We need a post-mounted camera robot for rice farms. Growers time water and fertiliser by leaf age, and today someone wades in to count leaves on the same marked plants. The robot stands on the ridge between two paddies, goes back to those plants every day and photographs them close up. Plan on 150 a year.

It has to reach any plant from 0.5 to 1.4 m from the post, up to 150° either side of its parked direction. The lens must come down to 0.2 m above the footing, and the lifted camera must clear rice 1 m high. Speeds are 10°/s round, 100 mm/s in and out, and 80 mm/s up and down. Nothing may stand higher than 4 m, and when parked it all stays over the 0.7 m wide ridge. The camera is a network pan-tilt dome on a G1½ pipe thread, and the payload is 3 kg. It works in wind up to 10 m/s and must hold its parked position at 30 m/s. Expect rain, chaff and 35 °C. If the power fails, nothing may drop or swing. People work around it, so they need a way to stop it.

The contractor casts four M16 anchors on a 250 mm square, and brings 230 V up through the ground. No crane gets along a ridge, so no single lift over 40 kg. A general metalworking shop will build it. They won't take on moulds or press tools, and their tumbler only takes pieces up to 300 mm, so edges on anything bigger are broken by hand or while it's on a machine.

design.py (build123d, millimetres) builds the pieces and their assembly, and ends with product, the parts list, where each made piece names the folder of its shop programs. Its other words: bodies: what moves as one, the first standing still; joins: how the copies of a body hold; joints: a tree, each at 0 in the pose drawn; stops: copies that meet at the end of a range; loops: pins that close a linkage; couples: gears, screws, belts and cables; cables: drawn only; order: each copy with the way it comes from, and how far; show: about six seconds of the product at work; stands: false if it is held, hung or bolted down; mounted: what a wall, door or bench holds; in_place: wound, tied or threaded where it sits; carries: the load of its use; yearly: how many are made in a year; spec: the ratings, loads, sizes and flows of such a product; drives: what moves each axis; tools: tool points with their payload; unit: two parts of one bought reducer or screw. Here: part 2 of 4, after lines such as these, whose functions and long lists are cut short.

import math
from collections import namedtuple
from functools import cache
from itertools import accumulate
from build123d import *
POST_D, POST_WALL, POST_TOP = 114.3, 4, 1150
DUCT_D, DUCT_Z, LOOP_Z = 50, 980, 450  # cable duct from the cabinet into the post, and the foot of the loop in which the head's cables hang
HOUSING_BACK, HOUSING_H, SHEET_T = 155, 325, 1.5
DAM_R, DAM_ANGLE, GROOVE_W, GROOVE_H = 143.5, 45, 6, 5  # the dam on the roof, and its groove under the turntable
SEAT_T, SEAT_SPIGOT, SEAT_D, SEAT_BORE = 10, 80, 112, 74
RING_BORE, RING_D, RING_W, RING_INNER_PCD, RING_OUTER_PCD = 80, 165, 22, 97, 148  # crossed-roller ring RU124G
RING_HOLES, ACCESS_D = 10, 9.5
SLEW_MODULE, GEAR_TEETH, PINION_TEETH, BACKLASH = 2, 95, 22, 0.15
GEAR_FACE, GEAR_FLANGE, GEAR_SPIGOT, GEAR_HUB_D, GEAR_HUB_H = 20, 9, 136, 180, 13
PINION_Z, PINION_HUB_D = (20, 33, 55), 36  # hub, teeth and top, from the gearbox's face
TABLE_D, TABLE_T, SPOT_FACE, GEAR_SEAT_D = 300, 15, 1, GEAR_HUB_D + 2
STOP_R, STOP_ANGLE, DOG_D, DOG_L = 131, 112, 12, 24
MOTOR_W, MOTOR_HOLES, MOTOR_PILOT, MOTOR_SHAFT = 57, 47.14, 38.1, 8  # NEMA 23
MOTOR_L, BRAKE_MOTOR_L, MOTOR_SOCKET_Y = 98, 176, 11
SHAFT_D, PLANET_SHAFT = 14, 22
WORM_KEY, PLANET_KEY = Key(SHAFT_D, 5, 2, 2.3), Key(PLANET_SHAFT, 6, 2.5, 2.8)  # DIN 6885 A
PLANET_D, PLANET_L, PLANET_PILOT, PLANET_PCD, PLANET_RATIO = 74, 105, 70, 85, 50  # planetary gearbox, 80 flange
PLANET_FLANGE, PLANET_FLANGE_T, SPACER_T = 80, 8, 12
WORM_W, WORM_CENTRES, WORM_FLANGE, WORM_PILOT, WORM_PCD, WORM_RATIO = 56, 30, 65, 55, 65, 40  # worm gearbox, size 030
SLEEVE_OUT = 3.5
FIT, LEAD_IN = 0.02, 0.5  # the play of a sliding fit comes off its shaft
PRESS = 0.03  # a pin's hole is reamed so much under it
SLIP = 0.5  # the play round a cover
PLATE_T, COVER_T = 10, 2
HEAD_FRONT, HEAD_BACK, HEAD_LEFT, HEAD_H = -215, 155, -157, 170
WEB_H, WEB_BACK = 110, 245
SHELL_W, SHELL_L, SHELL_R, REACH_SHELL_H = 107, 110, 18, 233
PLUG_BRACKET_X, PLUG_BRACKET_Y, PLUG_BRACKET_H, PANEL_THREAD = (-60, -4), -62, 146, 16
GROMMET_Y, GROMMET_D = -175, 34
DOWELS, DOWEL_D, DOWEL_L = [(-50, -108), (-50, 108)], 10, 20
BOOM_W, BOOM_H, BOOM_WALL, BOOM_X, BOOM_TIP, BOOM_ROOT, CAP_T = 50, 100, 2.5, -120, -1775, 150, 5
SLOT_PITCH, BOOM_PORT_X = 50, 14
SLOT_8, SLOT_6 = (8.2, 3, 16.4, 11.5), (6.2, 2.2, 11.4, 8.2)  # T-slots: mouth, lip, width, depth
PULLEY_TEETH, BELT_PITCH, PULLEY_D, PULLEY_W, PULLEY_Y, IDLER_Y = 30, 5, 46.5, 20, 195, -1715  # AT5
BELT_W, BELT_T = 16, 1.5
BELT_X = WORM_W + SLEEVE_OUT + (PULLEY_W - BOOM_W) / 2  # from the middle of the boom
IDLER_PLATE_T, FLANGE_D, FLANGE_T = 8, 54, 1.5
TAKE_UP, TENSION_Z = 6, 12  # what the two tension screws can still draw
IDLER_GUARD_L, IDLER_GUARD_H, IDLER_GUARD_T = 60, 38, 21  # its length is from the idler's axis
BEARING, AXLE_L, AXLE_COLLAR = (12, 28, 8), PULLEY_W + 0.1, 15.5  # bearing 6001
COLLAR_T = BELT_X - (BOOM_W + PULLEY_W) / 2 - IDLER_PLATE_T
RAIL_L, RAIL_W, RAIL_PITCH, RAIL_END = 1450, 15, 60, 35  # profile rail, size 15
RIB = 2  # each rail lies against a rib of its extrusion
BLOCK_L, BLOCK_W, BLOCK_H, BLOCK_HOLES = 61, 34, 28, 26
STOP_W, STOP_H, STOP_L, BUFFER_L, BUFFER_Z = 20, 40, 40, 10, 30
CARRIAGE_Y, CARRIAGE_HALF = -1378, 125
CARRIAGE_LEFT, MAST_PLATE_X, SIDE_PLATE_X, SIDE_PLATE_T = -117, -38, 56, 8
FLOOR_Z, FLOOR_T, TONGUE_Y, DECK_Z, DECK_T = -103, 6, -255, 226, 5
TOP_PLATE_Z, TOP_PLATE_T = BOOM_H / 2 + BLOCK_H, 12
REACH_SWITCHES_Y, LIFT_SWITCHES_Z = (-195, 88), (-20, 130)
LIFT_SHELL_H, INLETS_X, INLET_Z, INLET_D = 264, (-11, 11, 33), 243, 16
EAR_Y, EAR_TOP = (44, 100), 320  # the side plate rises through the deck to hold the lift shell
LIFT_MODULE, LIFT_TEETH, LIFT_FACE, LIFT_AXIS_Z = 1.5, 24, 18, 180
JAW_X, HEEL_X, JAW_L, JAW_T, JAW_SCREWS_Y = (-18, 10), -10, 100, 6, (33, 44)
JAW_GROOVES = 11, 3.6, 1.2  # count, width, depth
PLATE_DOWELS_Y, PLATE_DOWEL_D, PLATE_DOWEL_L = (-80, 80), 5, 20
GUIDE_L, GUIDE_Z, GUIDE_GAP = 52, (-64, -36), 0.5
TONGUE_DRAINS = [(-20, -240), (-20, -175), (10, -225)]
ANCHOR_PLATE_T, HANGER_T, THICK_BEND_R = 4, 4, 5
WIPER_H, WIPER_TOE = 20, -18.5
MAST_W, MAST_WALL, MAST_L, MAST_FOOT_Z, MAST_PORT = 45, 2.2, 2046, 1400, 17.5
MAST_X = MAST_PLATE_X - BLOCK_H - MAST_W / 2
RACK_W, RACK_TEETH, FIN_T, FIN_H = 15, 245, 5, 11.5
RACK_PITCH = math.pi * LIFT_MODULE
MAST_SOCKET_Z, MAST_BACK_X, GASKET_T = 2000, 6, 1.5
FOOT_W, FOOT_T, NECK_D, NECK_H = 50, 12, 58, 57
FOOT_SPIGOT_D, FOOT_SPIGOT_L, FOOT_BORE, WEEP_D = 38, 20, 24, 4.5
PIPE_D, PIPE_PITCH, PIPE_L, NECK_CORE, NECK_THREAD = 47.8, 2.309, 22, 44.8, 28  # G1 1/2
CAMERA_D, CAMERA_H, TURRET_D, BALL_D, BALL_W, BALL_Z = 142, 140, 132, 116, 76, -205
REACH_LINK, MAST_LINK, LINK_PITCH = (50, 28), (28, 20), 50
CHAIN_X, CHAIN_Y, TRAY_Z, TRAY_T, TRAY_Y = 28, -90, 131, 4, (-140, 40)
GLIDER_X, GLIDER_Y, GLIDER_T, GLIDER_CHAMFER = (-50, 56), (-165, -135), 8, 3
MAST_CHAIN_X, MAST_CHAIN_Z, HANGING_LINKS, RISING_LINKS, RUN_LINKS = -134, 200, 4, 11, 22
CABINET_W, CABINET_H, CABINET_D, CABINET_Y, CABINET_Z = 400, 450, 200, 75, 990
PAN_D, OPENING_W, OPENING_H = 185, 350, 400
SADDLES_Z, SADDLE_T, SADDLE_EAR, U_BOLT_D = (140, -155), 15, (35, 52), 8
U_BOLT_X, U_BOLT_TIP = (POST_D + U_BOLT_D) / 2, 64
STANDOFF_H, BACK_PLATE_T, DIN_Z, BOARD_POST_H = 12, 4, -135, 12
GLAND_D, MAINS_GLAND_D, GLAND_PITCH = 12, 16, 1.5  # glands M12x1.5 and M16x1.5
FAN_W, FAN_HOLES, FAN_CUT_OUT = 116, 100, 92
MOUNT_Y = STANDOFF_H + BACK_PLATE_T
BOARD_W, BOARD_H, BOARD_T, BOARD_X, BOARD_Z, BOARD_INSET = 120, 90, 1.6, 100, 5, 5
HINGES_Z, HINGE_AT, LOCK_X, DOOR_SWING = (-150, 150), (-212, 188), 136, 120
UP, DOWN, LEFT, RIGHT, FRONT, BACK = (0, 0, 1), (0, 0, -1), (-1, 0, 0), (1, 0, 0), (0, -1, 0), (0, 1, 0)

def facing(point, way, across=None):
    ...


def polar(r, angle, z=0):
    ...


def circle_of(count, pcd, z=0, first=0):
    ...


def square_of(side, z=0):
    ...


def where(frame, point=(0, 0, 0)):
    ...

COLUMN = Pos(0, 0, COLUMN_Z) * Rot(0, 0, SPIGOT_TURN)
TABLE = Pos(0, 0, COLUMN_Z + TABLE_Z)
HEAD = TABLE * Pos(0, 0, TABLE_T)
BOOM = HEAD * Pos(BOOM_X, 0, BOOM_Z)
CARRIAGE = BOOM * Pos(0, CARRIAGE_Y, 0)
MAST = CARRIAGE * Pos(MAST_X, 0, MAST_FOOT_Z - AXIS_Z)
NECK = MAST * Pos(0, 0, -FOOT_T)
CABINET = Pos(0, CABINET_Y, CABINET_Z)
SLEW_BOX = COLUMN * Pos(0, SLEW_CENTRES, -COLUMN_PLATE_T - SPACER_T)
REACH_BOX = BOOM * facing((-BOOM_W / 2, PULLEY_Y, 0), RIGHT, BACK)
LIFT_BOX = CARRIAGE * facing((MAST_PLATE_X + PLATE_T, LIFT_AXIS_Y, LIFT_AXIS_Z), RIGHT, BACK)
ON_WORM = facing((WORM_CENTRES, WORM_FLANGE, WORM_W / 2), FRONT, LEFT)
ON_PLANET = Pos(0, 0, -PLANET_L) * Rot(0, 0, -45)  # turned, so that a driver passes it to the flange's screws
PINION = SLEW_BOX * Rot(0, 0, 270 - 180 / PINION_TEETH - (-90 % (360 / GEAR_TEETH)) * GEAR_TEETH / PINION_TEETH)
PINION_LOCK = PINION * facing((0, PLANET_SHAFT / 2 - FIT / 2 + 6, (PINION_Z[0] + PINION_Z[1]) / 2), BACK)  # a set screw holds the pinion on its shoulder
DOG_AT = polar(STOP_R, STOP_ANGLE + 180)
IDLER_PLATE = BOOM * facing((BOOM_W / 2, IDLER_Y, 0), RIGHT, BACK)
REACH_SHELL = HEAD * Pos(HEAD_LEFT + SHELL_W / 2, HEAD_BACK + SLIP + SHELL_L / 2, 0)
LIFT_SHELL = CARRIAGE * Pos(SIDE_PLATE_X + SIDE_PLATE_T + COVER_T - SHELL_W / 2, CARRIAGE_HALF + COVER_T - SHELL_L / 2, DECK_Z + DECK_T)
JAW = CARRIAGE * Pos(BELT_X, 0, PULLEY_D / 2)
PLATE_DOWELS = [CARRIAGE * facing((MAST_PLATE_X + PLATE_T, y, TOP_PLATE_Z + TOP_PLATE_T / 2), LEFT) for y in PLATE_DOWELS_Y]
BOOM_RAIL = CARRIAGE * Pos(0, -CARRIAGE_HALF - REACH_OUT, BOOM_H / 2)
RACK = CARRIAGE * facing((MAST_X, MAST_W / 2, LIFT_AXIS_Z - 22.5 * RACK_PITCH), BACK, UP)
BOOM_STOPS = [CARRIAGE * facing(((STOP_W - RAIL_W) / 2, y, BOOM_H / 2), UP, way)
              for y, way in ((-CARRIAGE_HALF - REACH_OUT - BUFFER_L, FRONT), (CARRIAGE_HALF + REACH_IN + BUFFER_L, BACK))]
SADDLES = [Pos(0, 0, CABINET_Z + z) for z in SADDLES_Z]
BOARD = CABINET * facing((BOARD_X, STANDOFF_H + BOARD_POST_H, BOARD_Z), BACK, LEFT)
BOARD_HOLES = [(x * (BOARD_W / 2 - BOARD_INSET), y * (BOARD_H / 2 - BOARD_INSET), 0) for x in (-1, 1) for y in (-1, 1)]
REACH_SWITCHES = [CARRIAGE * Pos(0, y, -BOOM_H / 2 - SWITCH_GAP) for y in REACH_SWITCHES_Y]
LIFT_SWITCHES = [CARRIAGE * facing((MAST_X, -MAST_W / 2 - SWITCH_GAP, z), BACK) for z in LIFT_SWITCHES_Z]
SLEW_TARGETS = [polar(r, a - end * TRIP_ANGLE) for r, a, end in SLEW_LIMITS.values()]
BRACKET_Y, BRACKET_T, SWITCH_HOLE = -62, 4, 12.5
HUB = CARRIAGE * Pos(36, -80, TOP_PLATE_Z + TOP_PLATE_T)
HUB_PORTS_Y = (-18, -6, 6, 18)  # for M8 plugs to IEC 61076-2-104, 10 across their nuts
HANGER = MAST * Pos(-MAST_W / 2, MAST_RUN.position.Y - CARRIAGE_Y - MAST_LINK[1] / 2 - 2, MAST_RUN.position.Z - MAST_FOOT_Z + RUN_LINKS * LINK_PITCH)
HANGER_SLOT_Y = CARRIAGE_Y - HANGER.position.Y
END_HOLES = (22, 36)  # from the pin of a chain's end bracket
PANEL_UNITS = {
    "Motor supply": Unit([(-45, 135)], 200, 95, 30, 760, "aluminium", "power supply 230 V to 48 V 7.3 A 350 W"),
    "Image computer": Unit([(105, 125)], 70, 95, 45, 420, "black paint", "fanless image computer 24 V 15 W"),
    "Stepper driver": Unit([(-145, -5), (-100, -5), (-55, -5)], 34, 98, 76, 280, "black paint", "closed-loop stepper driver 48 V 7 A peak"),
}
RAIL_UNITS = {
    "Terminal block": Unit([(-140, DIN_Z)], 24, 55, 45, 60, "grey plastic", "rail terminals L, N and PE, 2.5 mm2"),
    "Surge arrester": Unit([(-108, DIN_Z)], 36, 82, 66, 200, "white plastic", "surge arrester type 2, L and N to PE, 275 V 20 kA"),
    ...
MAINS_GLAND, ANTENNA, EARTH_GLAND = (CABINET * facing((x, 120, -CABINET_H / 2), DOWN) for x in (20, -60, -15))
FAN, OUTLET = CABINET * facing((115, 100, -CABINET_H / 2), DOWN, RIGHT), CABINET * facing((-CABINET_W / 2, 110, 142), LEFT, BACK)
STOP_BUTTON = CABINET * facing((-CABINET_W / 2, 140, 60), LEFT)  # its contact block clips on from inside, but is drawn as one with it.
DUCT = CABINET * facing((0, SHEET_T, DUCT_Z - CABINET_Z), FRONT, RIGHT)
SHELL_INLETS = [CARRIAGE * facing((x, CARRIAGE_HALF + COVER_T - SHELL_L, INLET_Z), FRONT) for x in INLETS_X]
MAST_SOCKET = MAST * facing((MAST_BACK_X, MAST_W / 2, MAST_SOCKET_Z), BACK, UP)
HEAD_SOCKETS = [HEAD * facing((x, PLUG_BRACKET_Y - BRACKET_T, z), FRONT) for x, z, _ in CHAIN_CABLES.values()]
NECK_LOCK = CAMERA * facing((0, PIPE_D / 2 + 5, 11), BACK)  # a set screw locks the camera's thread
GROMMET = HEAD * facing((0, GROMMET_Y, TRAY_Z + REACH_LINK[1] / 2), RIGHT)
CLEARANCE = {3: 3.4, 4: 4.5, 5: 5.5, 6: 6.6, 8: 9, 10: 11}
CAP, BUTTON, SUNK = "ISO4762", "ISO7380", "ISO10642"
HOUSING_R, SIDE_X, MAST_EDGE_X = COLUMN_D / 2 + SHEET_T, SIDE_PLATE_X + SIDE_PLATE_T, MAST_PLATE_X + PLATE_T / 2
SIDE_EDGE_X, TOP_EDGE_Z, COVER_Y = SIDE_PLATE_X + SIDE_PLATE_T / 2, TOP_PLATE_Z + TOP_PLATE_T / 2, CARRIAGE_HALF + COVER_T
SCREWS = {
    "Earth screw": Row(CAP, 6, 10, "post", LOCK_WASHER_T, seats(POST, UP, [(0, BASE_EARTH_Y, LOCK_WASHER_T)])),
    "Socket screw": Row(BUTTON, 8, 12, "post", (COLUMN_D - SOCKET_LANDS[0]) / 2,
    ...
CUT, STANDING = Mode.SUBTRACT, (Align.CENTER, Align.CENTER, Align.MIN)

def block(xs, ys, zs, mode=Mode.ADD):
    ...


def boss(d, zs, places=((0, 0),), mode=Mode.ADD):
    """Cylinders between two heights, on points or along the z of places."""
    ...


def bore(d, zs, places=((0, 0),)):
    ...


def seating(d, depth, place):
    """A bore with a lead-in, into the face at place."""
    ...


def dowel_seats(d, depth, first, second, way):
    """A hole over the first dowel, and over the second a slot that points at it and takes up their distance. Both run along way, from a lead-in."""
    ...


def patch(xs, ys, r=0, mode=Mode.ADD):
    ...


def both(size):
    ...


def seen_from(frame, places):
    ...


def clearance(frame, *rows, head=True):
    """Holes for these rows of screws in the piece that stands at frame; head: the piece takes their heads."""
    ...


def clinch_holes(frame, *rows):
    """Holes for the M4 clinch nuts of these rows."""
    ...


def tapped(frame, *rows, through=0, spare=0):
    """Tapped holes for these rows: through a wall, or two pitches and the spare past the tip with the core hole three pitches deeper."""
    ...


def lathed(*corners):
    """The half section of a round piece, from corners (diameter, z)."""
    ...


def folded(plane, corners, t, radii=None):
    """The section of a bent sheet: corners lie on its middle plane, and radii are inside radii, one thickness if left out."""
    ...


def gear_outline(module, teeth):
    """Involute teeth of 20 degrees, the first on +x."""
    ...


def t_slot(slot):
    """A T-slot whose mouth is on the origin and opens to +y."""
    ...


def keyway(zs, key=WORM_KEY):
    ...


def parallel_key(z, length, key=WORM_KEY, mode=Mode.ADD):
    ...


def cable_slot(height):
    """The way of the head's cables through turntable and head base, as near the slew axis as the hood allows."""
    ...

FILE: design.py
def make_slew_pinion():
    hub, teeth, top = PINION_Z
    with BuildPart() as part:
        extrude(Pos(0, 0, teeth) * gear_outline(SLEW_MODULE, PINION_TEETH), top - teeth, UP)
        boss(PINION_HUB_D, (hub, teeth))
        seating(PLANET_SHAFT, top - hub, facing((0, 0, hub), DOWN))
        keyway((hub, top), PLANET_KEY)
        bore(6, (-10, 2), seen_from(PINION, [PINION_LOCK]))
    return part.part


def make_turntable():
    with BuildPart() as part:
        boss(TABLE_D, (0, TABLE_T))
        bore(GEAR_SEAT_D, (0, SPOT_FACE))  # the gear's seat
        seating(GEAR_SPIGOT, 2.5, facing((0, 0, SPOT_FACE), DOWN))
        with BuildSketch():
            Circle(DAM_R + GROOVE_W / 2)
            Circle(DAM_R - GROOVE_W / 2, mode=CUT)
        extrude(amount=GROOVE_H, mode=CUT)
        cable_slot(TABLE_T)
        bore(DOWEL_D - PRESS, (0, TABLE_T), SLEW_TARGETS)  # steel pins that the slew switches see
        bore(DOG_D - PRESS, (0, TABLE_T), [DOG_AT])
        bore(DOWEL_D - PRESS, (TABLE_T - DOWEL_L / 2, TABLE_T), DOWELS)
        tapped(TABLE, "Head screw", "Turntable screw", through=TABLE_T)
        for x, y, _ in (seat.position for seat in SCREWS["Head screw"].seats):
            seating(SCREWS["Head screw"].m, LEAD_IN, facing((x, y, 0), DOWN))  # the open ends of these threads are countersunk
    return part.part


# ---------------------------------------------------------------- head and boom

WEB_X = (BOOM_X - BOOM_W / 2 - PLATE_T, BOOM_X - BOOM_W / 2)
TUNNEL_RIGHT = BOOM_X + BELT_X + 14


def make_head_base():
    with BuildPart() as part:
        with BuildSketch() as outline:
            patch((WEB_X[0], -COVER_T), (HEAD_FRONT + COVER_T, HEAD_BACK - COVER_T))
            patch((WEB_X[0], TUNNEL_RIGHT - 1), (0, HEAD_BACK + 2 * SHELL_R))
            patch((WEB_X[0], HEAD_LEFT + SHELL_W - COVER_T - SLIP), (HEAD_BACK + SHELL_R + 2, HEAD_BACK + SHELL_L - COVER_T - SLIP))
            fillet(outline.vertices().group_by(Axis.Y)[-1], SHELL_R - COVER_T)
        extrude(amount=PLATE_T)
        cable_slot(PLATE_T)
        dowel_seats(DOWEL_D, PLATE_T, *DOWELS, UP)
        tapped(HEAD, "Cable clamp screw", "Plug bracket screw", through=PLATE_T)
        clearance(HEAD, "Head screw", "Web screw", "Boom foot screw")
        tapped(HEAD, "Skirt screw", "Reach shell screw")
    return part.part


def make_head_web():
    """Holds the boom by its left flank, and carries the reach gearbox behind its root."""
    with BuildPart() as part:
        block(WEB_X, (HEAD_FRONT + COVER_T, WEB_BACK), (PLATE_T, WEB_H))
        bore(30, (-PLATE_T, 0), seen_from(HEAD, [REACH_BOX]))
        seating(WORM_PILOT, 3.5, HEAD.inverse() * REACH_BOX)
        clearance(HEAD, "Boom screw", "Reach gearbox screw")
        tapped(HEAD, "Web screw")
        tapped(HEAD, "Hood screw", "Reach shell screw", through=PLATE_T)
    return part.part


def make_plug_bracket():
    """Holds the four sockets at which the chain's cables part from those in the post."""
    y, z = PLUG_BRACKET_Y - BRACKET_T / 2, PLATE_T + BRACKET_T / 2
    with BuildPart() as part:
        extrude(folded(Plane.YZ.offset(PLUG_BRACKET_X[0]), [(PLUG_BRACKET_Y + 23, z), (y, z), (y, PLUG_BRACKET_H)], BRACKET_T, [THICK_BEND_R]),
                PLUG_BRACKET_X[1] - PLUG_BRACKET_X[0], RIGHT)
        bore(PANEL_THREAD, (-BRACKET_T, 0), seen_from(HEAD, HEAD_SOCKETS))
        clearance(HEAD, "Plug bracket screw")
    return part.part


def make_hood():
    left, right, top = HEAD_LEFT + COVER_T / 2, -COVER_T / 2, HEAD_H - COVER_T / 2
    with BuildPart() as part:
        extrude(folded(Plane.XZ.offset(-HEAD_BACK), [(left, WEB_H - 17), (left, top), (right, top), (right, 0)], COVER_T), HEAD_BACK - HEAD_FRONT, FRONT)
        bore(GROMMET_D, (-COVER_T, 0), seen_from(HEAD, [GROMMET]))
        clearance(HEAD, "Hood screw", "Skirt screw")
        clinch_holes(HEAD, "Glider screw")
    return part.part


def make_hood_end():
    """Closes the hood round boom, belt and stop."""
    with BuildPart() as part:
        with BuildSketch(Plane.XZ) as outline:
            patch((HEAD_LEFT + COVER_T, -COVER_T), (0, HEAD_H - COVER_T))
            fillet(outline.vertices().group_by(Axis.Y)[-1], COVER_T)
            patch((HEAD_LEFT - 10, TUNNEL_RIGHT), (-10, WEB_H + 2), 3, CUT)
            patch((BOOM_X - 14, BOOM_X + 14), (0, WEB_H + STOP_H + 3), 3, CUT)
        extrude(amount=COVER_T)
    return part.part


def shell_section():
    """A motor shell, rolled shut with its seam in the middle of the back."""
    x, y = (SHELL_W - COVER_T) / 2, (SHELL_L - COVER_T) / 2
    return folded(Plane.XY, [(0.1, y), (x, y), (x, -y), (-x, -y), (-x, y), (-0.1, y)], COVER_T, [SHELL_R - COVER_T] * 4)


def make_reach_shell():
    """Lifts off by itself, and frees motor, gearbox, pulley and belt."""
    corner = Vector(SHELL_W / 2 - SHELL_R, SHELL_R - SHELL_L / 2)
    edge = corner + Vector(polar(2 * SHELL_R, -60))
    with BuildPart() as part:
        extrude(shell_section(), REACH_SHELL_H, UP)
        with BuildSketch():
            Polygon((-SHELL_W, edge.Y), edge, corner, corner + (0, 4), (-SHELL_W, corner.Y + 4), align=None)
        extrude(amount=WEB_H + 2, mode=CUT)
        block([BOOM_X - REACH_SHELL.position.X + x for x in both(28)], (-SHELL_L, 0), (0, WEB_H + STOP_H + 3), CUT)  # for the motor's cable
        clearance(REACH_SHELL, "Reach shell screw")
    return part.part


def make_lift_shell():
    """Lifts off by itself; its inlets are open below, so that the cables stay."""
    inlets = seen_from(LIFT_SHELL, SHELL_INLETS)
    with BuildPart() as part:
        extrude(shell_section(), LIFT_SHELL_H, UP)
        bore(INLET_D, (-COVER_T, 0), inlets)
        for x, y, z in (inlet.position for inlet in inlets):
            block((x - 4.5, x + 4.5), (y, y + COVER_T), (0, z), CUT)
        clearance(LIFT_SHELL, "Lift shell screw")
    return part.part


def make_shell_lid():
    with BuildPart() as part:
        with BuildSketch():
            RectangleRounded(SHELL_W, SHELL_L, SHELL_R)
        extrude(amount=COVER_T)
    return part.part


def make_chain_tray():
    """As the carriage comes in, the lower run passes over its turned-down end, and stands out behind the head on the links' stops."""
    mid, right, (front, back) = TRAY_Z - TRAY_T / 2, CHAIN_X + REACH_LINK[0] / 2 + 1, TRAY_Y
    lip = polar(20, -30)
    with BuildPart() as part:
        extrude(folded(Plane.XZ.offset(-front), [(TRAY_T / 2, TRAY_Z - 28), (TRAY_T / 2, mid), (right, mid)], TRAY_T, [THICK_BEND_R]), back - front, BACK)
        extrude(folded(Plane.YZ.offset(right), [(back - 10, mid), (back + 15, mid), (back + 15 + lip[0], mid + lip[1])], TRAY_T, [THICK_BEND_R]), right - TRAY_T - THICK_BEND_R - 1, LEFT)
        tapped(HEAD, "Tray screw", through=TRAY_T)
    return part.part


def make_chain_glider():
    """The chain's sagging upper run slides on it, clear of the fixed end and its cables."""
    with BuildPart() as part:
        with BuildSketch(Plane.XY.offset(HEAD_H)):
            patch(GLIDER_X, GLIDER_Y, 6)
        extrude(amount=GLIDER_T)
        chamfer(part.edges().group_by(Axis.Z)[-1], GLIDER_CHAMFER)
        clearance(HEAD, "Glider screw")
    return part.part


def boom_section():
    """Five T-slots, a bed and a rib for the rail, and a web with two screw ports."""
    _, _, width, depth = SLOT_8
    mouths = [Pos(way * BOOM_W / 2, z) * Rot(0, 0, -90 * way) for way in (-1, 1) for z in both(SLOT_PITCH)] + [Pos(0, -BOOM_H / 2) * Rot(0, 0, 180)]
    with BuildSketch() as section:
        RectangleRounded(BOOM_W, BOOM_H, 3)
        Rectangle(BOOM_W - 2 * BOOM_WALL, BOOM_H - 2 * BOOM_WALL, mode=CUT)
        with Locations(*mouths):
            Rectangle(width + 4.4, depth + 2.2, align=(Align.CENTER, Align.MAX))
        patch(both(26), (-BOOM_H / 2, -33))
        patch(both(22), (BOOM_H / 2 - 9, BOOM_H / 2))
        patch((-RAIL_W / 2 - RIB, -RAIL_W / 2), (BOOM_H / 2 - 1, BOOM_H / 2 + RIB))
        patch(both(BOOM_W), both(BOOM_WALL))
        with Locations(*[(x, 0) for x in (-BOOM_PORT_X, BOOM_PORT_X)]):
            Circle(5)
            Circle(2.1, mode=CUT)
        with Locations(*mouths):
            add(t_slot(SLOT_8), mode=CUT)
    return section.sketch


def make_boom():
    with BuildPart() as part:
        extrude(Plane.XZ.offset(-BOOM_ROOT) * boom_section(), BOOM_ROOT - BOOM_TIP, FRONT)
        tapped(BOOM, "Boom rail screw", "Boom stop screw", through=9)
        tapped(BOOM, "Boom cap screw")
    return part.part


def make_boom_cap():
    """Its ear takes the belt's two tension screws."""
    with BuildPart() as part:
        with BuildSketch(Plane.XZ):
            RectangleRounded(BOOM_W, BOOM_H, 3)
            patch((0, BOOM_W / 2 + 12), both(2 * TENSION_Z + 16), 3)
        extrude(amount=CAP_T)
        clearance(BOOM * Pos(0, BOOM_TIP, 0), "Boom cap screw", "Tension screw")
    return part.part


def make_stop_block():
    with BuildPart() as part:
        with BuildSketch(Plane.XZ) as outline:
            Polygon((0, 0), (STOP_L, 0), (STOP_L, 10), (12, 10), (12, STOP_H), (0, STOP_H), align=None)
            fillet(outline.vertices().sort_by_distance((12, 10, 0))[0], 5.5)
        extrude(amount=STOP_W / 2, both=True)
        bore(5, (0, 12), [facing((0, 0, BUFFER_Z), RIGHT)])
        clearance(BOOM_STOPS[0], "Boom stop screw")
    return part.part


def make_reach_shaft():
    """Runs through the gearbox's hollow shaft and the pulley."""
    d, end = SHAFT_D - FIT, WORM_W + SLEEVE_OUT + PULLEY_W - 0.3
    with BuildPart() as part:
        revolve(lathed((0, -SLEEVE_OUT - 4), (19, -SLEEVE_OUT - 4), (19, -SLEEVE_OUT), (d, -SLEEVE_OUT), (d, end - 0.5), (d - 1, end), (0, end)), Axis.Z)
        parallel_key(44, 56, mode=CUT)
        tapped(REACH_BOX, "Pulley screw")
    return part.part


def make_idler_plate():
    """Is drawn along the boom's slots until the belt has 400 N, and then clamped."""
    with BuildPart() as part:
        with BuildSketch():
            patch((BOOM_TIP + TAKE_UP - IDLER_Y, IDLER_GUARD_L), both(74), 10)
        extrude(amount=IDLER_PLATE_T)
        clearance(IDLER_PLATE, "Idler plate screw")
        tapped(IDLER_PLATE, "Idler screw", "Idler guard screw", through=IDLER_PLATE_T)
        tapped(IDLER_PLATE, "Tension screw", spare=TAKE_UP)
    return part.part


def make_idler_guard():
    """Fills the space between the belt's two runs, so that no finger is drawn in where the belt runs on the idler."""
    with BuildPart() as part:
        with BuildSketch(Plane.XY.offset(IDLER_PLATE_T)):
            patch((0, IDLER_GUARD_L), both(IDLER_GUARD_H))
            Circle(FLANGE_D / 2 + 2, mode=CUT)
        extrude(amount=IDLER_GUARD_T)
        clearance(IDLER_PLATE, "Idler guard screw")
    return part.part


def make_idler():
    """Two sealed 6001 bearings are pressed in, one from each side."""
    _, outer, depth = BEARING
    with BuildPart() as part:
        boss(PULLEY_D, (0, PULLEY_W))
        boss(FLANGE_D, (0, FLANGE_T), [(0, 0, 0), (0, 0, PULLEY_W - FLANGE_T)])
        bore(outer - 3, (0, PULLEY_W))
        seating(outer - FIT, depth, facing((0, 0, 0), DOWN))
        seating(outer - FIT, depth, facing((0, 0, PULLEY_W), UP))
    return part.part


def make_idler_axle():
    d, hole = BEARING[0] - FIT / 2, 6.2
    with BuildPart() as part:
        revolve(lathed((hole, -COLLAR_T), (AXLE_COLLAR, -COLLAR_T), (AXLE_COLLAR, 0), (d, 0), (d, AXLE_L - 0.3), (d - 0.6, AXLE_L), (hole, AXLE_L)), Axis.Z)
    return part.part


def make_idler_spacer():
    with BuildPart() as part:
        boss(AXLE_COLLAR, (0, PULLEY_W - 2 * BEARING[2]))
        bore(BEARING[0] + 0.2, (0, PULLEY_W))
    return part.part


# ---------------------------------------------------------------- carriage

SPAN = (-CARRIAGE_HALF, CARRIAGE_HALF)
LEAD_WINDOW, LEAD_HOLE = (-90, 165), (-65, -105)  # ways for the switches' leads


def mast_opening():
    """Passes the mast with its rail and rack, and is open to the left, so that a plate comes off while the mast stays."""
    with BuildSketch() as opening:
        patch((CARRIAGE_LEFT - 5, MAST_X + MAST_W / 2 + 2), both(MAST_W + 4), 2)
        patch((MAST_X, MAST_X + MAST_W / 2 + RAIL_W + 2), both(RAIL_W + 2 * RIB + 4), 2)
        patch((CARRIAGE_LEFT - 5, MAST_X + RACK_W / 2 + 2), (0, MAST_W / 2 + RACK_W + 2.5), 2)
    return opening.sketch


def make_top_plate():
    with BuildPart() as part:
        block((MAST_PLATE_X + PLATE_T, SIDE_PLATE_X), SPAN, (TOP_PLATE_Z, TOP_PLATE_Z + TOP_PLATE_T))
        clearance(CARRIAGE, "Reach block screw", "Belt block screw")
        bore(PLATE_DOWEL_D - PRESS, (-PLATE_DOWEL_L / 2, 0), seen_from(CARRIAGE, PLATE_DOWELS))
        tapped(CARRIAGE, "Mast plate screw", "Side plate screw")
        tapped(CARRIAGE, "Hub screw", through=TOP_PLATE_T)
    return part.part


def make_mast_plate():
    """Carries the mast's two blocks on its left and the lift gearbox on its right."""
    with BuildPart() as part:
        with BuildSketch(Plane.YZ.offset(MAST_PLATE_X)):
            patch(SPAN, (FLOOR_Z, DECK_Z))
            patch((-60, 95), (-35, 55), 15, CUT)
            with Locations(LEAD_WINDOW):
                Circle(14, mode=CUT)
        extrude(amount=PLATE_T)
        bore(30, (-PLATE_T, 0), seen_from(CARRIAGE, [LIFT_BOX]))
        seating(WORM_PILOT, 3.5, CARRIAGE.inverse() * LIFT_BOX)
        dowel_seats(PLATE_DOWEL_D, PLATE_T, *(place.position for place in seen_from(CARRIAGE, PLATE_DOWELS)), LEFT)
        clearance(CARRIAGE, "Lift block screw", "Mast plate screw", "Lift gearbox screw")
        tapped(CARRIAGE, "Floor screw", "Cover screw", "Deck screw")
        tapped(CARRIAGE, "Bracket screw", through=PLATE_T)
    return part.part


def make_side_plate():
    with BuildPart() as part:
        with BuildSketch(Plane.YZ.offset(SIDE_PLATE_X)):
            patch(SPAN, (FLOOR_Z, DECK_Z))
            patch(EAR_Y, (0, EAR_TOP), 6)
            patch(both(140), (10, 44), 5, CUT)  # the belt's jaw goes in and out by this window
        extrude(amount=SIDE_PLATE_T)
        clearance(CARRIAGE, "Side plate screw", "Guide screw")
        tapped(CARRIAGE, "Lift shell screw", through=SIDE_PLATE_T)
        tapped(CARRIAGE, "Floor screw", "Cover screw", "Deck screw")
    return part.part


def make_boom_guide():
    """Straddles the boom's lower edge between the two upright plates. A side load on the mast brings it to bear, 105 below the rail, and so spares rail and blocks."""
    with BuildPart() as part:
        block((MAST_PLATE_X + PLATE_T + 0.1, SIDE_PLATE_X), both(GUIDE_L), GUIDE_Z)
        block(both(BOOM_W + 2 * GUIDE_GAP), both(GUIDE_L), (-BOOM_H / 2 - 2, 0), CUT)
        tapped(CARRIAGE, "Guide screw")
    return part.part


def make_carriage_floor():
    """Ties the two upright plates under the boom; its tongue carries the outer limit switch."""
    with BuildPart() as part:
        with BuildSketch(Plane.XY.offset(FLOOR_Z)):
            patch((CARRIAGE_LEFT + COVER_T, SIDE_X), SPAN, 3)
            patch((MAST_PLATE_X, SIDE_X), (TONGUE_Y, 0), 6)
            add(mast_opening(), mode=CUT)
            with Locations(*[(BELT_X + (JAW_X[0] + HEEL_X) / 2, way * sum(JAW_SCREWS_Y) / 2) for way in (-1, 1)]):
                SlotCenterToCenter(JAW_SCREWS_Y[1] - JAW_SCREWS_Y[0], ACCESS_D, rotation=90, mode=CUT)  # to the jaw's screws
            with Locations(LEAD_HOLE):
                Circle(8, mode=CUT)
            with Locations(*TONGUE_DRAINS):
                Circle(3.5, mode=CUT)
        extrude(amount=-FLOOR_T)
        bore(SWITCH_HOLE, (-70, 0), seen_from(CARRIAGE, REACH_SWITCHES))
        clearance(CARRIAGE, "Floor screw")
    return part.part


def make_carriage_cover():
    left, side = CARRIAGE_LEFT + COVER_T / 2, CARRIAGE_HALF + COVER_T / 2
    with BuildPart() as part:
        extrude(folded(Plane.XY.offset(FLOOR_Z), [(SIDE_X + 1, -side), (left, -side), (left, side), (SIDE_X + 1, side)], COVER_T), DECK_Z - FLOOR_Z, UP)
        with BuildSketch(Plane.XZ):
            patch((-BOOM_W / 2 - 2, 100), (FLOOR_Z - 10, 108), 3)
            with Locations((35, 138)):
                SlotOverall(50, 5)  # vent
        extrude(amount=COVER_Y, both=True, mode=CUT)
        clearance(CARRIAGE, "Cover screw")
        clinch_holes(CARRIAGE, "Anchor plate screw", "Cover clip screw")
    return part.part


def make_deck():
    """The carriage's roof; its shelf takes the end of the boom's chain."""
    with BuildPart() as part:
        with BuildSketch(Plane.XY.offset(DECK_Z)):
            patch((CARRIAGE_LEFT, SIDE_X + 1), (-COVER_Y, COVER_Y), 4)
            patch((10, CHAIN_X - BOOM_X + REACH_LINK[0] / 2 + 2), (-150, -106), 6)
            add(mast_opening(), mode=CUT)
            patch((MAST_PLATE_X + 6, SIDE_PLATE_X - 4), (30, 116), 6, CUT)
            patch((0, SIDE_X + 5), (EAR_Y[0] - 1, EAR_Y[1] + 1), mode=CUT)
        extrude(amount=DECK_T)
        clearance(CARRIAGE, "Deck screw")
        tapped(CARRIAGE, "Wiper screw", "Shelf screw", through=DECK_T)
    return part.part


def make_mast_wiper():
    """Sheds chaff from the mast where it enters the deck, and shuts the deck's notch against fingers."""
    edge = MAST_W / 2 + 0.6
    with BuildPart() as part:
        with BuildSketch():
            patch((-edge - 6, edge + 7), (-40, 44), 3)
            patch((-edge, MAST_W), (-edge, edge), 2.6, CUT)
            patch((WIPER_TOE, MAST_W), (0, MAST_W), mode=CUT)
        extrude(amount=WIPER_H)
        clearance(CARRIAGE * Pos(MAST_X, 0, DECK_Z + DECK_T), "Wiper screw")
    return part.part


def make_belt_block():
    """Hangs under the top plate, with a heel as high as the belt's back."""
    with BuildPart() as part:
        block(JAW_X, both(JAW_L), (BELT_T, TOP_PLATE_Z - PULLEY_D / 2))
        block((JAW_X[0], HEEL_X), both(JAW_L), (0, BELT_T))
        tapped(JAW, "Belt block screw", "Jaw screw")
    return part.part


def make_belt_jaw():
    """Is screwed to the block's heel."""
    count, width, depth = JAW_GROOVES
    with BuildPart() as part:
        with BuildSketch() as outline:
            patch((JAW_X[0], HEEL_X), both(JAW_L))
            patch(JAW_X, both((count - 1) * BELT_PITCH))
            fillet(outline.vertices().group_by(Axis.X)[1].sort_by_distance((0, 0, 0))[:2], 5.5)
        extrude(amount=-JAW_T)
        with GridLocations(0, BELT_PITCH, 1, count):
            block(JAW_X, both(width), (-depth, 0), CUT)
        clearance(JAW, "Jaw screw")
    return part.part


def make_lift_pinion():
    """Cut on its own shaft, which runs through the gearbox."""
    d, end, mid = SHAFT_D - FIT, WORM_W + SLEEVE_OUT - 0.3, MAST_X - MAST_PLATE_X - PLATE_T
    with BuildPart() as part:
        extrude(Pos(0, 0, mid - LIFT_FACE / 2) * gear_outline(LIFT_MODULE, LIFT_TEETH), LIFT_FACE, UP)
        revolve(lathed((0, mid), (22, mid), (22, -SLEEVE_OUT), (d, -SLEEVE_OUT), (d, end - 0.5), (d - 1, end), (0, end)), Axis.Z)
        parallel_key(20, 36, mode=CUT)
        tapped(LIFT_BOX, "Lift pinion screw")
    return part.part


def make_switch_bracket():
    x, y, (low, high) = MAST_PLATE_X - BRACKET_T / 2, BRACKET_Y + BRACKET_T / 2, LIFT_SWITCHES_Z
    with BuildPart() as part:
        extrude(folded(Plane.XY.offset(low - 15), [(x, -95), (x, y), (MAST_X - 15, y)], BRACKET_T, [THICK_BEND_R]), high - low + 30, UP)
        bore(SWITCH_HOLE, (-60, 0), seen_from(CARRIAGE, LIFT_SWITCHES))
        clearance(CARRIAGE, "Bracket screw")
    return part.part


def make_anchor_plate():
    """Takes the fixed end of the mast's chain."""
    with BuildPart() as part:
        with BuildSketch(Plane.XZ.offset(COVER_Y)):
            patch((MAST_CHAIN_X - MAST_LINK[0] / 2, -70), (200, 246), 4)
        extrude(amount=ANCHOR_PLATE_T)
        clearance(CARRIAGE, "Anchor plate screw")
        tapped(CARRIAGE, "Chain anchor screw", through=ANCHOR_PLATE_T)
    return part.part


# ---------------------------------------------------------------- mast

def mast_section():
    """T-slots in front and on the left, beds for rail and stops, a rib for the rail, a fin for the rack, and a screw port in each corner."""
    half, (_, _, width, depth) = MAST_W / 2, SLOT_6
    mouths = [Pos(-half, 0) * Rot(0, 0, 90), Pos(0, -half) * Rot(0, 0, 180)]
    with BuildSketch() as section:
        RectangleRounded(MAST_W, MAST_W, 2)
        Rectangle(MAST_W - 2 * MAST_WALL, MAST_W - 2 * MAST_WALL, mode=CUT)
        with Locations(*mouths):
            Rectangle(width + 4, depth + 2, align=(Align.CENTER, Align.MAX))
        with Locations(*square_of(2 * MAST_PORT)):
            Rectangle(8.6, 8.6)
        patch((half - 7, half), both(15))
        patch((half - 1, half + RIB), (-RAIL_W / 2 - RIB, -RAIL_W / 2))
        patch((-7, MAST_PORT), (half - 7, half))
        patch((-RACK_W / 2 - FIN_T, -RACK_W / 2), (half - 1, half + FIN_H))
        with Locations(*square_of(2 * MAST_PORT)):
            Circle(2.1, mode=CUT)
        with Locations(*mouths):
            add(t_slot(SLOT_6), mode=CUT)
    return section.sketch


def make_mast():
    with BuildPart() as part:
        extrude(mast_section(), MAST_L, UP)
        tapped(MAST, "Mast rail screw", "Mast stop screw", "Mast clip screw", through=7)
        tapped(MAST, "Mast cap screw", "Mast foot screw")
        bore(PANEL_THREAD, (-10, 0), seen_from(MAST, [MAST_SOCKET]))
        clearance(MAST, "Rack screw")
    return part.part


def make_rack():
    """Lies along x with its teeth up. Its back rests on the mast, and its side is screwed to the fin."""
    slope, line = math.tan(math.radians(20)), RACK_W - LIFT_MODULE
    half = lambda z: (RACK_PITCH + BACKLASH) / 4 + (z - line) * slope
    root = line - 1.25 * LIFT_MODULE
    gaps = [((k + 0.5) * RACK_PITCH + way * half(z), z) for k in reversed(range(RACK_TEETH)) for way, z in ((1, RACK_W), (1, root), (-1, root), (-1, RACK_W))]
    with BuildPart() as part:
        with BuildSketch(Plane.XZ):
            Polygon((0, RACK_W), (0, 0), (RACK_TEETH * RACK_PITCH, 0), (RACK_TEETH * RACK_PITCH, RACK_W), *gaps, align=None)
        extrude(amount=RACK_W / 2, both=True)
        tapped(RACK, "Rack screw", through=RACK_W)
    return part.part


def make_mast_cap():
    with BuildPart() as part:
        with BuildSketch():
            RectangleRounded(FOOT_W, FOOT_W, 3)
        extrude(amount=CAP_T)
        clearance(MAST * Pos(0, 0, MAST_L + GASKET_T), "Mast cap screw")
    return part.part

def make_mast_gasket():
    """Keeps rain out of the mast."""
    with BuildPart() as part:
        with BuildSketch():
            RectangleRounded(MAST_W + 2, MAST_W + 2, 2)
        extrude(amount=GASKET_T)
        clearance(MAST * Pos(0, 0, MAST_L), "Mast cap screw", head=False)
    return part.part


def make_mast_foot():
    """The camera's sealed network coupler is pushed up through its spigot into the mast."""
    end = -FOOT_T - FOOT_SPIGOT_L
    spigot = FOOT_SPIGOT_D - 5 * FIT
    with BuildPart() as part:
        with BuildSketch():
            RectangleRounded(FOOT_W, FOOT_W, 3)
        extrude(amount=-FOOT_T)
        revolve(lathed((0, -FOOT_T), (spigot, -FOOT_T), (spigot, end + 1), (spigot - 2, end), (0, end)), Axis.Z)
        bore(FOOT_BORE, (end, 0))
        clearance(MAST, "Mast foot screw")
        tapped(MAST, "Neck screw", through=FOOT_SPIGOT_D / 2 - 5)
    return part.part


def make_camera_neck():
    """Goes on the camera's G1 1/2 thread at the bench. Once the lead is plugged, both slide up on the mast's foot without turning."""
    h = -NECK_H
    with BuildPart() as part:
        revolve(lathed((FOOT_SPIGOT_D, -LEAD_IN), (FOOT_SPIGOT_D + 2 * LEAD_IN, 0), (NECK_D - 4, 0), (NECK_D, -2), (NECK_D, h + 1), (NECK_D - 2, h), (PIPE_D, h),
                       (PIPE_D, h + NECK_THREAD), (NECK_CORE, h + NECK_THREAD), (NECK_CORE, -FOOT_SPIGOT_L), (FOOT_SPIGOT_D, -FOOT_SPIGOT_L)), Axis.Z)
        clearance(NECK, "Neck screw")
        bore(CLEARANCE[SCREWS["Neck screw"].m], (-NECK_D / 4, 0), seen_from(NECK, SCREWS["Neck screw"].seats))
        bore(5, (-7, 1), seen_from(NECK, [NECK_LOCK]))
        bore(WEEP_D, both(NECK_D), [facing((0, 0, h + PIPE_L + WEEP_D / 2 - 0.5), RIGHT)])  # drains what condenses in the mast
    return part.part


def make_chain_hanger():
    """Takes the moving end of the mast's chain."""
    mid = -HANGER_T / 2
    with BuildPart() as part:
        extrude(folded(Plane.XY, [(mid, HANGER_SLOT_Y - 12), (mid, mid), (MAST_CHAIN_X - MAST_X + MAST_W / 2 - MAST_LINK[0] / 2, mid)], HANGER_T, [THICK_BEND_R]), 58, UP)
        clearance(HANGER, "Hanger screw")
        tapped(HANGER, "Chain top screw", through=HANGER_T)
    return part.part


# ---------------------------------------------------------------- cabinet

def pan(width, height, depth):
    """A sheet on y = 0 with four sides bent toward +y."""
    t, relief = SHEET_T, 2 * SHEET_T + 0.5
    x, z = (width - t) / 2, (height - t) / 2
    with BuildPart() as part:
        extrude(folded(Plane.XY, [(-x, depth), (-x, t / 2), (x, t / 2), (x, depth)], t), height / 2 - relief, both=True)
        extrude(folded(Plane.YZ, [(depth, -z), (t / 2, -z), (t / 2, z), (depth, z)], t), width / 2 - relief, both=True)
        for way in (-1, 1):
            block((way * width / 2, way * (width / 2 - t)), (relief, depth), both(height - 2 * t - 0.6))
            block(both(width - 2 * t - 0.6), (relief, depth), (way * height / 2, way * (height / 2 - t)))
    return part.part


def make_cabinet():
    with BuildPart() as part:
        add(pan(CABINET_W, CABINET_H, PAN_D))
        bore(DUCT_D, (0, SHEET_T), seen_from(CABINET, [DUCT]))
        bore(MAINS_GLAND_D + 0.2, (-SHEET_T, 0), seen_from(CABINET, [MAINS_GLAND, ANTENNA]))
        bore(GLAND_D + 0.2, (-SHEET_T, 0), seen_from(CABINET, [EARTH_GLAND]))
        with BuildSketch(*map(Plane, seen_from(CABINET, [FAN, OUTLET]))):
            RectangleRounded(FAN_CUT_OUT, FAN_CUT_OUT, 5)
        extrude(amount=-SHEET_T, mode=CUT)
        bore(22.3, (-SHEET_T, 0), seen_from(CABINET, [STOP_BUTTON]))
        clearance(CABINET, "Saddle screw", "Filter screw")
    return part.part


def make_cabinet_rim():
    with BuildPart() as part:
        with BuildSketch(Plane.XZ):
            RectangleRounded(CABINET_W, CABINET_H, 2)
            RectangleRounded(OPENING_W, OPENING_H, 5, mode=CUT)
        extrude(amount=-SHEET_T)
    return part.part


def make_door():
    with BuildPart() as part:
        add(pan(CABINET_W, CABINET_H, 12))
        with BuildSketch(Plane.XZ), Locations((LOCK_X, 0)):
            Circle(22.5 / 2)  # a quarter-turn lock's cut-out, 22.5 with flats of 20.1
            Rectangle(20.1, 30, mode=Mode.INTERSECT)
        extrude(amount=-SHEET_T, mode=CUT)
    return part.part


def make_back_plate():
    with BuildPart() as part:
        with BuildSketch(Plane.XZ.offset(-STANDOFF_H)):
            RectangleRounded(OPENING_W - 10, OPENING_H - 10, 5)
            with Locations((0, DUCT_Z - CABINET_Z)):
                Circle(DUCT_D / 2 + 6, mode=CUT)
        extrude(amount=-BACK_PLATE_T)
        bore(4.2, (-BOARD_POST_H, 0), seen_from(CABINET, [BOARD * Pos(p) for p in BOARD_HOLES]))
        clearance(CABINET, "Back plate screw")
        tapped(CABINET, "Unit screw", "DIN rail screw", through=BACK_PLATE_T)
    return part.part


def make_saddle():
    """Stands between post and cabinet."""
    with BuildPart() as part:
        with BuildSketch():
            patch(both(150), SADDLE_EAR, 3)
            patch(both(88), (SADDLE_EAR[0], CABINET_Y), 3)
            Circle(POST_D / 2, mode=CUT)
        extrude(amount=SADDLE_T / 2, both=True)
        bore(CLEARANCE[U_BOLT_D], SADDLE_EAR, [facing((x, 0, 0), BACK) for x in both(2 * U_BOLT_X)])
        tapped(SADDLES[0], "Saddle screw")
    return part.part


def make_control_board():
    with BuildPart() as part:
        with BuildSketch():
            Rectangle(BOARD_W, BOARD_H)
            with Locations(*BOARD_HOLES):
                Circle(1.6, mode=CUT)
        extrude(amount=BOARD_T)
    return part.part


# ---------------------------------------------------------------- bought pieces

KEY_AF = {CAP: {4: 3, 5: 4, 6: 5, 8: 6, 10: 8}, BUTTON: {3: 2, 4: 2.5, 5: 3, 6: 4, 8: 5}, SUNK: {5: 3, 6: 4}}
HEAD_D = {CAP: {4: 7, 5: 8.5, 6: 10, 8: 13, 10: 16}, BUTTON: {3: 5.7, 4: 7.6, 5: 9.5, 6: 10.5, 8: 14}, SUNK: {5: 11.2, 6: 13.44}}
PLAY = 0.06  # on the diameter, between the parts of a bought unit


def hexagon(across_flats, zs, mode=Mode.ADD):
    with BuildSketch(Plane.XY.offset(min(zs))) as outline:
        RegularPolygon(across_flats / 2, 6, major_radius=False)
    extrude(outline.sketch, abs(zs[1] - zs[0]), UP, mode=mode)


@cache
def make_screw(standard, m, length):
    d = HEAD_D[standard][m]
    head = {CAP: [(m, 0), (d, 0), (d, 0.9 * m), (0.9 * d, m)], BUTTON: [(m, 0), (d, 0), (d, 0.08 * m), (0.85 * d, 0.3 * m), (0.55 * d, 0.55 * m)],
            SUNK: [(m, -0.62 * m), (d, 0)]}[standard]
    top = head[-1][1]
    with BuildPart() as part:
        revolve(lathed((0, -length), (m - 1, -length), (m, 0.5 - length), *head, (0, top)), Axis.Z)
        hexagon(KEY_AF[standard][m], (top - (0.55 if standard == CAP else 0.35) * m, top), CUT)
    return part.part


def screws(name):
    row = SCREWS[name]
    return [seat * Pos(0, 0, -row.sunk) * make_screw(row.standard, row.m, row.length) for seat in row.seats]


@cache
def make_set_screw(m, length):
    with BuildPart() as part:
        revolve(lathed((0, -length), (m - 1.2, -length), (m, 0.6 - length), (m, 0), (0, 0)), Axis.Z)
        hexagon(m / 2, (-0.5 * m, 0), CUT)
    return part.part


@cache
def make_nut(m, across_flats, height):
    with BuildPart() as part:
        hexagon(across_flats, (0, height))
        revolve(lathed((m, 0), (across_flats, 0), (1.2 * across_flats, 0.06 * across_flats), (1.2 * across_flats, height - 0.06 * across_flats), (across_flats, height),
                       (m, height)), Axis.Z, mode=Mode.INTERSECT)
    return part.part


@cache
def make_round(*steps, hole=0):
    """Washers, pins, studs and the like, from steps (diameter, from z, to z)."""
    with BuildPart() as part:
        for d, *zs in steps:
            boss(d, zs)
        if hole:
            bore(hole, (-200, 200))
    return part.part


@cache
def make_pin(d, length):
    c = d / 10
    with BuildPart() as part:
        revolve(lathed((0, 0), (d - 2 * c, 0), (d, c), (d, length - c), (d - 2 * c, length), (0, length)), Axis.Z)
    return part.part


@cache
def make_motor(length):
    with BuildPart() as part:
        with BuildSketch():
            RectangleRounded(MOTOR_W, MOTOR_W, 4)
        extrude(amount=-length)
        with Locations(*square_of(MOTOR_W, -5)):
            Box(19, 19, length, align=(Align.CENTER, Align.CENTER, Align.MAX), mode=CUT)
        boss(MOTOR_PILOT, (0, 1.6))
        block((MOTOR_W / 2, MOTOR_W / 2 + 18), both(42), (4 - length, 28 - length))
        for d, y in zip((12, 16), both(2 * MOTOR_SOCKET_Y)):  # keyed sockets: M12 for the encoder, M16 for phases and brake
            boss(d, (28 - length, 38 - length), [(MOTOR_W / 2 + 9, y)])
        bore(5, (-5, 0), square_of(MOTOR_HOLES))
        bore(30 + PLAY, (-60.05, -9.95))
        bore(MOTOR_SHAFT + PLAY, (-10, 2))
    return part.part


@cache
def make_rotor():
    with BuildPart() as part:
        boss(30, (-60, -10))
        boss(MOTOR_SHAFT, (-10, 21))
        block((MOTOR_SHAFT / 2 - 0.5, 5), both(10), (4, 21), CUT)
    return part.part


@cache
def make_gearbox_input(length):
    """The sun shaft or worm, with a D bore for the motor; heights from the motor's face."""
    with BuildPart() as part:
        boss(18, (4, 30))
        boss(14, (30, length))
        with BuildSketch(Plane.XY.offset(4)):
            Circle(MOTOR_SHAFT / 2)
            patch((MOTOR_SHAFT / 2 - 0.5, 5), both(10), mode=CUT)
        extrude(amount=18, mode=CUT)
    return part.part


def motor_face(place, length):
    for d, zs in ((MOTOR_PILOT + PLAY, (0, 2)), (10, (0, 4)), (18 + PLAY, (3.95, 30.05)), (14 + PLAY, (30, length + 1))):
        bore(d, zs, [place])
    bore(4, (0, 9), [place * Pos(p) for p in square_of(MOTOR_HOLES)])


def make_planet_case():
    with BuildPart() as part:
        boss(PLANET_D, (-PLANET_L, 0))
        block(both(PLANET_FLANGE), both(PLANET_FLANGE), (-PLANET_FLANGE_T, 0))
        with Locations(ON_PLANET):
            block(both(60), both(60), (0, 20))
        boss(PLANET_PILOT - 2 * FIT, (0, 18))
        bore(56 + PLAY, (-40.05, -19.95))
        bore(35 + PLAY, (-20, 18))
        clearance(SLEW_BOX, "Slew gearbox screw")
        motor_face(ON_PLANET, PLANET_L - 40)
    return part.part


def make_planet_output():
    with BuildPart() as part:
        for d, zs in ((56, (-40, -20)), (35, (-20, 20)), (PLANET_SHAFT - FIT, (20, 56))):
            boss(d, zs)
        parallel_key(38, 32, PLANET_KEY)
        bore(14.5, (-40, -29))
    return part.part


@cache
def make_worm_case():
    with BuildPart() as part:
        boss(80, (0, WORM_W))
        block((WORM_CENTRES - 22, WORM_CENTRES + 22), (-40, WORM_FLANGE), (6, WORM_W - 6))
        block((WORM_CENTRES - MOTOR_W / 2, WORM_CENTRES + MOTOR_W / 2), (WORM_FLANGE - 10, WORM_FLANGE), (0, WORM_W))
        boss(WORM_PILOT - 2 * FIT, (-2.5, 0))
        bore(25 + PLAY, (-3, WORM_W))
        bore(46.4, (19.95, 36.05))
        bore(6, (0, 12), circle_of(4, WORM_PCD, 0, 45))
        motor_face(ON_WORM, 99)
    return part.part


@cache
def make_worm_wheel():
    with BuildPart() as part:
        boss(25, (-SLEEVE_OUT, WORM_W + SLEEVE_OUT))
        boss(45, (20, 36))
        bore(SHAFT_D, (-SLEEVE_OUT, WORM_W + SLEEVE_OUT))
        keyway((-SLEEVE_OUT, WORM_W + SLEEVE_OUT))
    return part.part


def make_key(z, length):
    with BuildPart() as part:
        parallel_key(z, length)
    return part.part


def make_slew_ring(outer):
    gap, mid, top = (PLAY if outer else 0), SEAT_T + RING_W / 2, SEAT_T + RING_W
    side = RING_D if outer else RING_BORE
    with BuildPart() as part:
        revolve(lathed((side, SEAT_T), (122 + gap, SEAT_T), (122 + gap, mid - 5), (132 + gap, mid), (122 + gap, mid + 5), (122 + gap, top), (side, top)), Axis.Z)
        clearance(COLUMN, "Turntable screw" if outer else "Ring screw")
    return part.part


def rail_section(grown=0):
    half = [(RAIL_W / 2 + grown, 0), (RAIL_W / 2 + grown, 6), (5.5 + grown, 8), (5.5 + grown, 9), (RAIL_W / 2 + grown, 11), (RAIL_W / 2 + grown, RAIL_W + grown)]
    with BuildSketch(Plane.XZ) as section:
        Polygon(*half, *[(-x, z) for x, z in reversed(half)], align=None)
    return section.sketch


@cache
def make_rail():
    with BuildPart() as part:
        extrude(rail_section(), RAIL_L, BACK)
        clearance(BOOM_RAIL, "Boom rail screw")
    return part.part


@cache
def make_guide_block():
    with BuildPart() as part:
        block(both(BLOCK_W), both(40), (4.3, BLOCK_H))
        block(both(BLOCK_W - 1), both(BLOCK_L), (4.3, BLOCK_H - 1))
        extrude(rail_section(PLAY / 2), BLOCK_L, both=True, mode=CUT)
        bore(4, (-5, 0), square_of(BLOCK_HOLES, BLOCK_H))
    return part.part


def make_pulley():
    with BuildPart() as part:
        with BuildSketch():
            Circle(PULLEY_D / 2)
            with PolarLocations(PULLEY_D / 2, PULLEY_TEETH):
                Trapezoid(3.8, 2.4, 70, rotation=90, mode=CUT)
        extrude(amount=PULLEY_W)
        boss(FLANGE_D, (0, FLANGE_T), [(0, 0, 0), (0, 0, PULLEY_W - FLANGE_T)])
        bore(SHAFT_D, (0, PULLEY_W))
        keyway((0, PULLEY_W))
    return part.part


def make_belt():
    """The belt's back, without its teeth."""
    with BuildPart() as part:
        with BuildSketch(Plane.YZ), Locations(((PULLEY_Y + IDLER_Y) / 2, 0)):
            SlotCenterToCenter(PULLEY_Y - IDLER_Y, PULLEY_D + 2 * BELT_T)
            SlotCenterToCenter(PULLEY_Y - IDLER_Y, PULLEY_D, mode=CUT)
        extrude(amount=BELT_W / 2, both=True)
    return part.part


@cache
def make_bearing(outer):
    side, race, w = BEARING[outer], 17.1 + PLAY * outer, BEARING[2]
    with BuildPart() as part:
        revolve(lathed((side, 0), (race - 0.8, 0), (race - 0.8, 3), (race, 3), (race, w - 3), (race - 0.8, w - 3), (race - 0.8, w), (side, w)), Axis.Z)
    return part.part


@cache
def make_slot_nut(slot, m):
    mouth, lip, width, _ = slot
    with BuildPart() as part:
        block(both(18), both(width - 2.2), (-lip - m + 0.5, -lip))
        block(both(18), both(mouth - 0.4), (-lip, -0.6))
        bore(m, (-20, 0))
    return part.part


def slot_nuts(row, along):
    """Where the nuts of a row of screws lie in their slots."""
    return [facing(where(seat, (0, 0, -SCREWS[row].grip)), seat.z_axis.direction, along) for seat in SCREWS[row].seats]


def make_hub():
    with BuildPart() as part:
        block(both(24), both(70), (0, 22))
        boss(8, (22, 28), [(0, y) for y in HUB_PORTS_Y])
        boss(12, (0, 10), [facing((0, 35, 12), BACK)])
        clearance(HUB, "Hub screw")
    return part.part


@cache
def make_chain(size, links, fixed_end=False, moving_end=False):
    """Links in a straight row from y = 0, with an eye at the front of each and a pin at its back, and an end bracket if one is asked for."""
    (width, height), length = size, links * LINK_PITCH
    starts, clear = [k * LINK_PITCH for k in range(links)], height / 2 + 1
    webs = [(y + clear, y + LINK_PITCH - clear) for y in starts] + [(-45, -clear)] * fixed_end + [(length + clear, length + 45)] * moving_end
    eyes, pins = starts + [length] * moving_end, [y + LINK_PITCH for y in starts] + [0] * fixed_end
    with BuildPart() as part:
        for xs, spans, centres, d in (((3, 0), [(y, y + clear) for y in eyes], eyes, height), ((6, 3.2), [(y - clear, y) for y in pins], pins, height), ((6, 0), webs, [], 0),
                                      ((4, 0), [], pins, 8)):
            for ys in spans:
                block((width / 2 - xs[0], width / 2 - xs[1]), ys, both(height))
            for y in centres:
                boss(d, xs, [facing((width / 2, y, 0), LEFT)])
        if not fixed_end:
            bore(8.3, (0, width), [facing((0, 0, 0), RIGHT)])
        mirror(about=Plane.YZ)
        if links:
            with Locations(*[(0, y + LINK_PITCH / 2, way * (height / 2 - 1.25)) for y in starts for way in (-1, 1)]):
                Box(width - 12, 14, 2.5)
        for way, y in [(-1, 0)] * fixed_end + [(1, length)] * moving_end:
            block(both(width), (y + way * clear, y + way * 45), (way * (height / 2 - 1), way * (height / 2 + 2)))
            with GridLocations(10, 0, width // 10, 1):
                block(both(5), (y + way * 45, y + way * 53), (way * (height / 2 - 1), way * (height / 2 + 2)))  # the cables are tied to this comb
            bore(CLEARANCE[4], both(2 * height), [(0, y + way * hole) for hole in END_HOLES])
    return part.part


def make_camera_housing():
    r = CAMERA_D / 2
    with BuildPart() as part:
        with BuildSketch(Plane.XZ):
            with BuildLine():
                Polyline((r, -105), (r - 2, -CAMERA_H), (0, -CAMERA_H), (0, PIPE_L), (PIPE_D / 2, PIPE_L), (PIPE_D / 2, 0), (31, 0), (33, -14))
                Spline((33, -14), (47, -34), (63, -60), (r, -105), tangents=((0.5, -1), (0, -1)))
            make_face()
        revolve(axis=Axis.Z)
        bore(8, (-2, 2), [facing(polar(r - 1, a, -124), polar(1, a)) for a in (-30, 90, 210)])  # sunk screws of its shell
        bore(7, (-3, 5), [facing((0, -34, -17), FRONT)])
        bore(40 + PLAY, (-CAMERA_H, -120))
        bore(60 + PLAY, (-120.05, -109.95))
    return part.part


def make_camera_turret():
    with BuildPart() as part:
        boss(TURRET_D, (BALL_Z, -CAMERA_H - 1))
        with Locations((0, 0, BALL_Z)):
            Sphere(TURRET_D / 2, arc_size2=0, align=None)
        bore(BALL_D + 1, both(BALL_W + 0.2), [facing((0, 0, BALL_Z), RIGHT)])
        block(both(BALL_W + 0.2), both(TURRET_D), (BALL_Z - TURRET_D, BALL_Z + 30), CUT)
        bore(12 + PLAY, both(BALL_W + 22), [facing((0, 0, BALL_Z), RIGHT)])
        boss(40, (-CAMERA_H - 1, -120))
        boss(60, (-120, -110))
    return part.part


def make_camera_ball():
    with BuildPart() as part:
        Sphere(BALL_D / 2)
        block(both(BALL_W), both(BALL_D + 2), both(BALL_D + 2), Mode.INTERSECT)
        boss(12, both(BALL_W + 20), [facing((0, 0, 0), RIGHT)])
        bore(44, (BALL_D / 2 - 7, BALL_D), [facing((0, 0, 0), FRONT)])  # lens
    return part.part


def make_panel_unit(unit):
    with BuildPart() as part:
        block(both(unit.width), (0, unit.depth), both(unit.height))
        block(both(unit.width), (0, 2), both(unit.height + 24))
        bore(CLEARANCE[4], (0, 2), [facing((0, 0, z), BACK) for z in both(unit.height + 12)])
    return part.part


def make_rail_unit(unit):
    with BuildPart() as part:
        block(both(unit.width), (4, unit.depth), both(unit.height))
        block(both(unit.width), (6.5, 7.5), both(35), CUT)
        block(both(unit.width), (0, 6.5), both(33.6), CUT)
    return part.part


def units(name):
    unit, make = (PANEL_UNITS[name], make_panel_unit) if name in PANEL_UNITS else (RAIL_UNITS[name], make_rail_unit)
    return [CABINET * Pos(x, MOUNT_Y, z) * make(unit) for x, z in unit.places]


def make_din_rail():
    """EN 60715, 35 x 7.5."""
    with BuildPart() as part:
        block(both(310), (0, 7.5), both(27))
        block(both(310), (6.5, 7.5), both(35))
        block(both(310), (1, 7.5), both(25), CUT)
        clearance(CABINET * Pos(0, MOUNT_Y, DIN_Z), "DIN rail screw")
    return part.part


@cache
def make_hinge(on_door):
    """A headed pin, driven through the eye into the fixed half, keeps the door from lifting."""
    with BuildPart() as part:
        if on_door:
            boss(10, (0, 30))
            block((0, 12), (1, 5), (0, 30))
            block((9, 12), (1, 9), (0, 30))
            bore(5 + PLAY, (0, 30))
        else:
            boss(10, (-30, 0))
            block((0, 12), (-5, -1), (-30, 0))
            block((9, 12), (-18, -1), (-30, 0))
            with Locations(Rot(0, 0, 90 + DOOR_SWING)):
                block((0, 9), (0, 4), (-30, 0))
                block((5.2, 9), (0, 4), (0, 10))
            bore(5, (-22, 0))
    return part.part
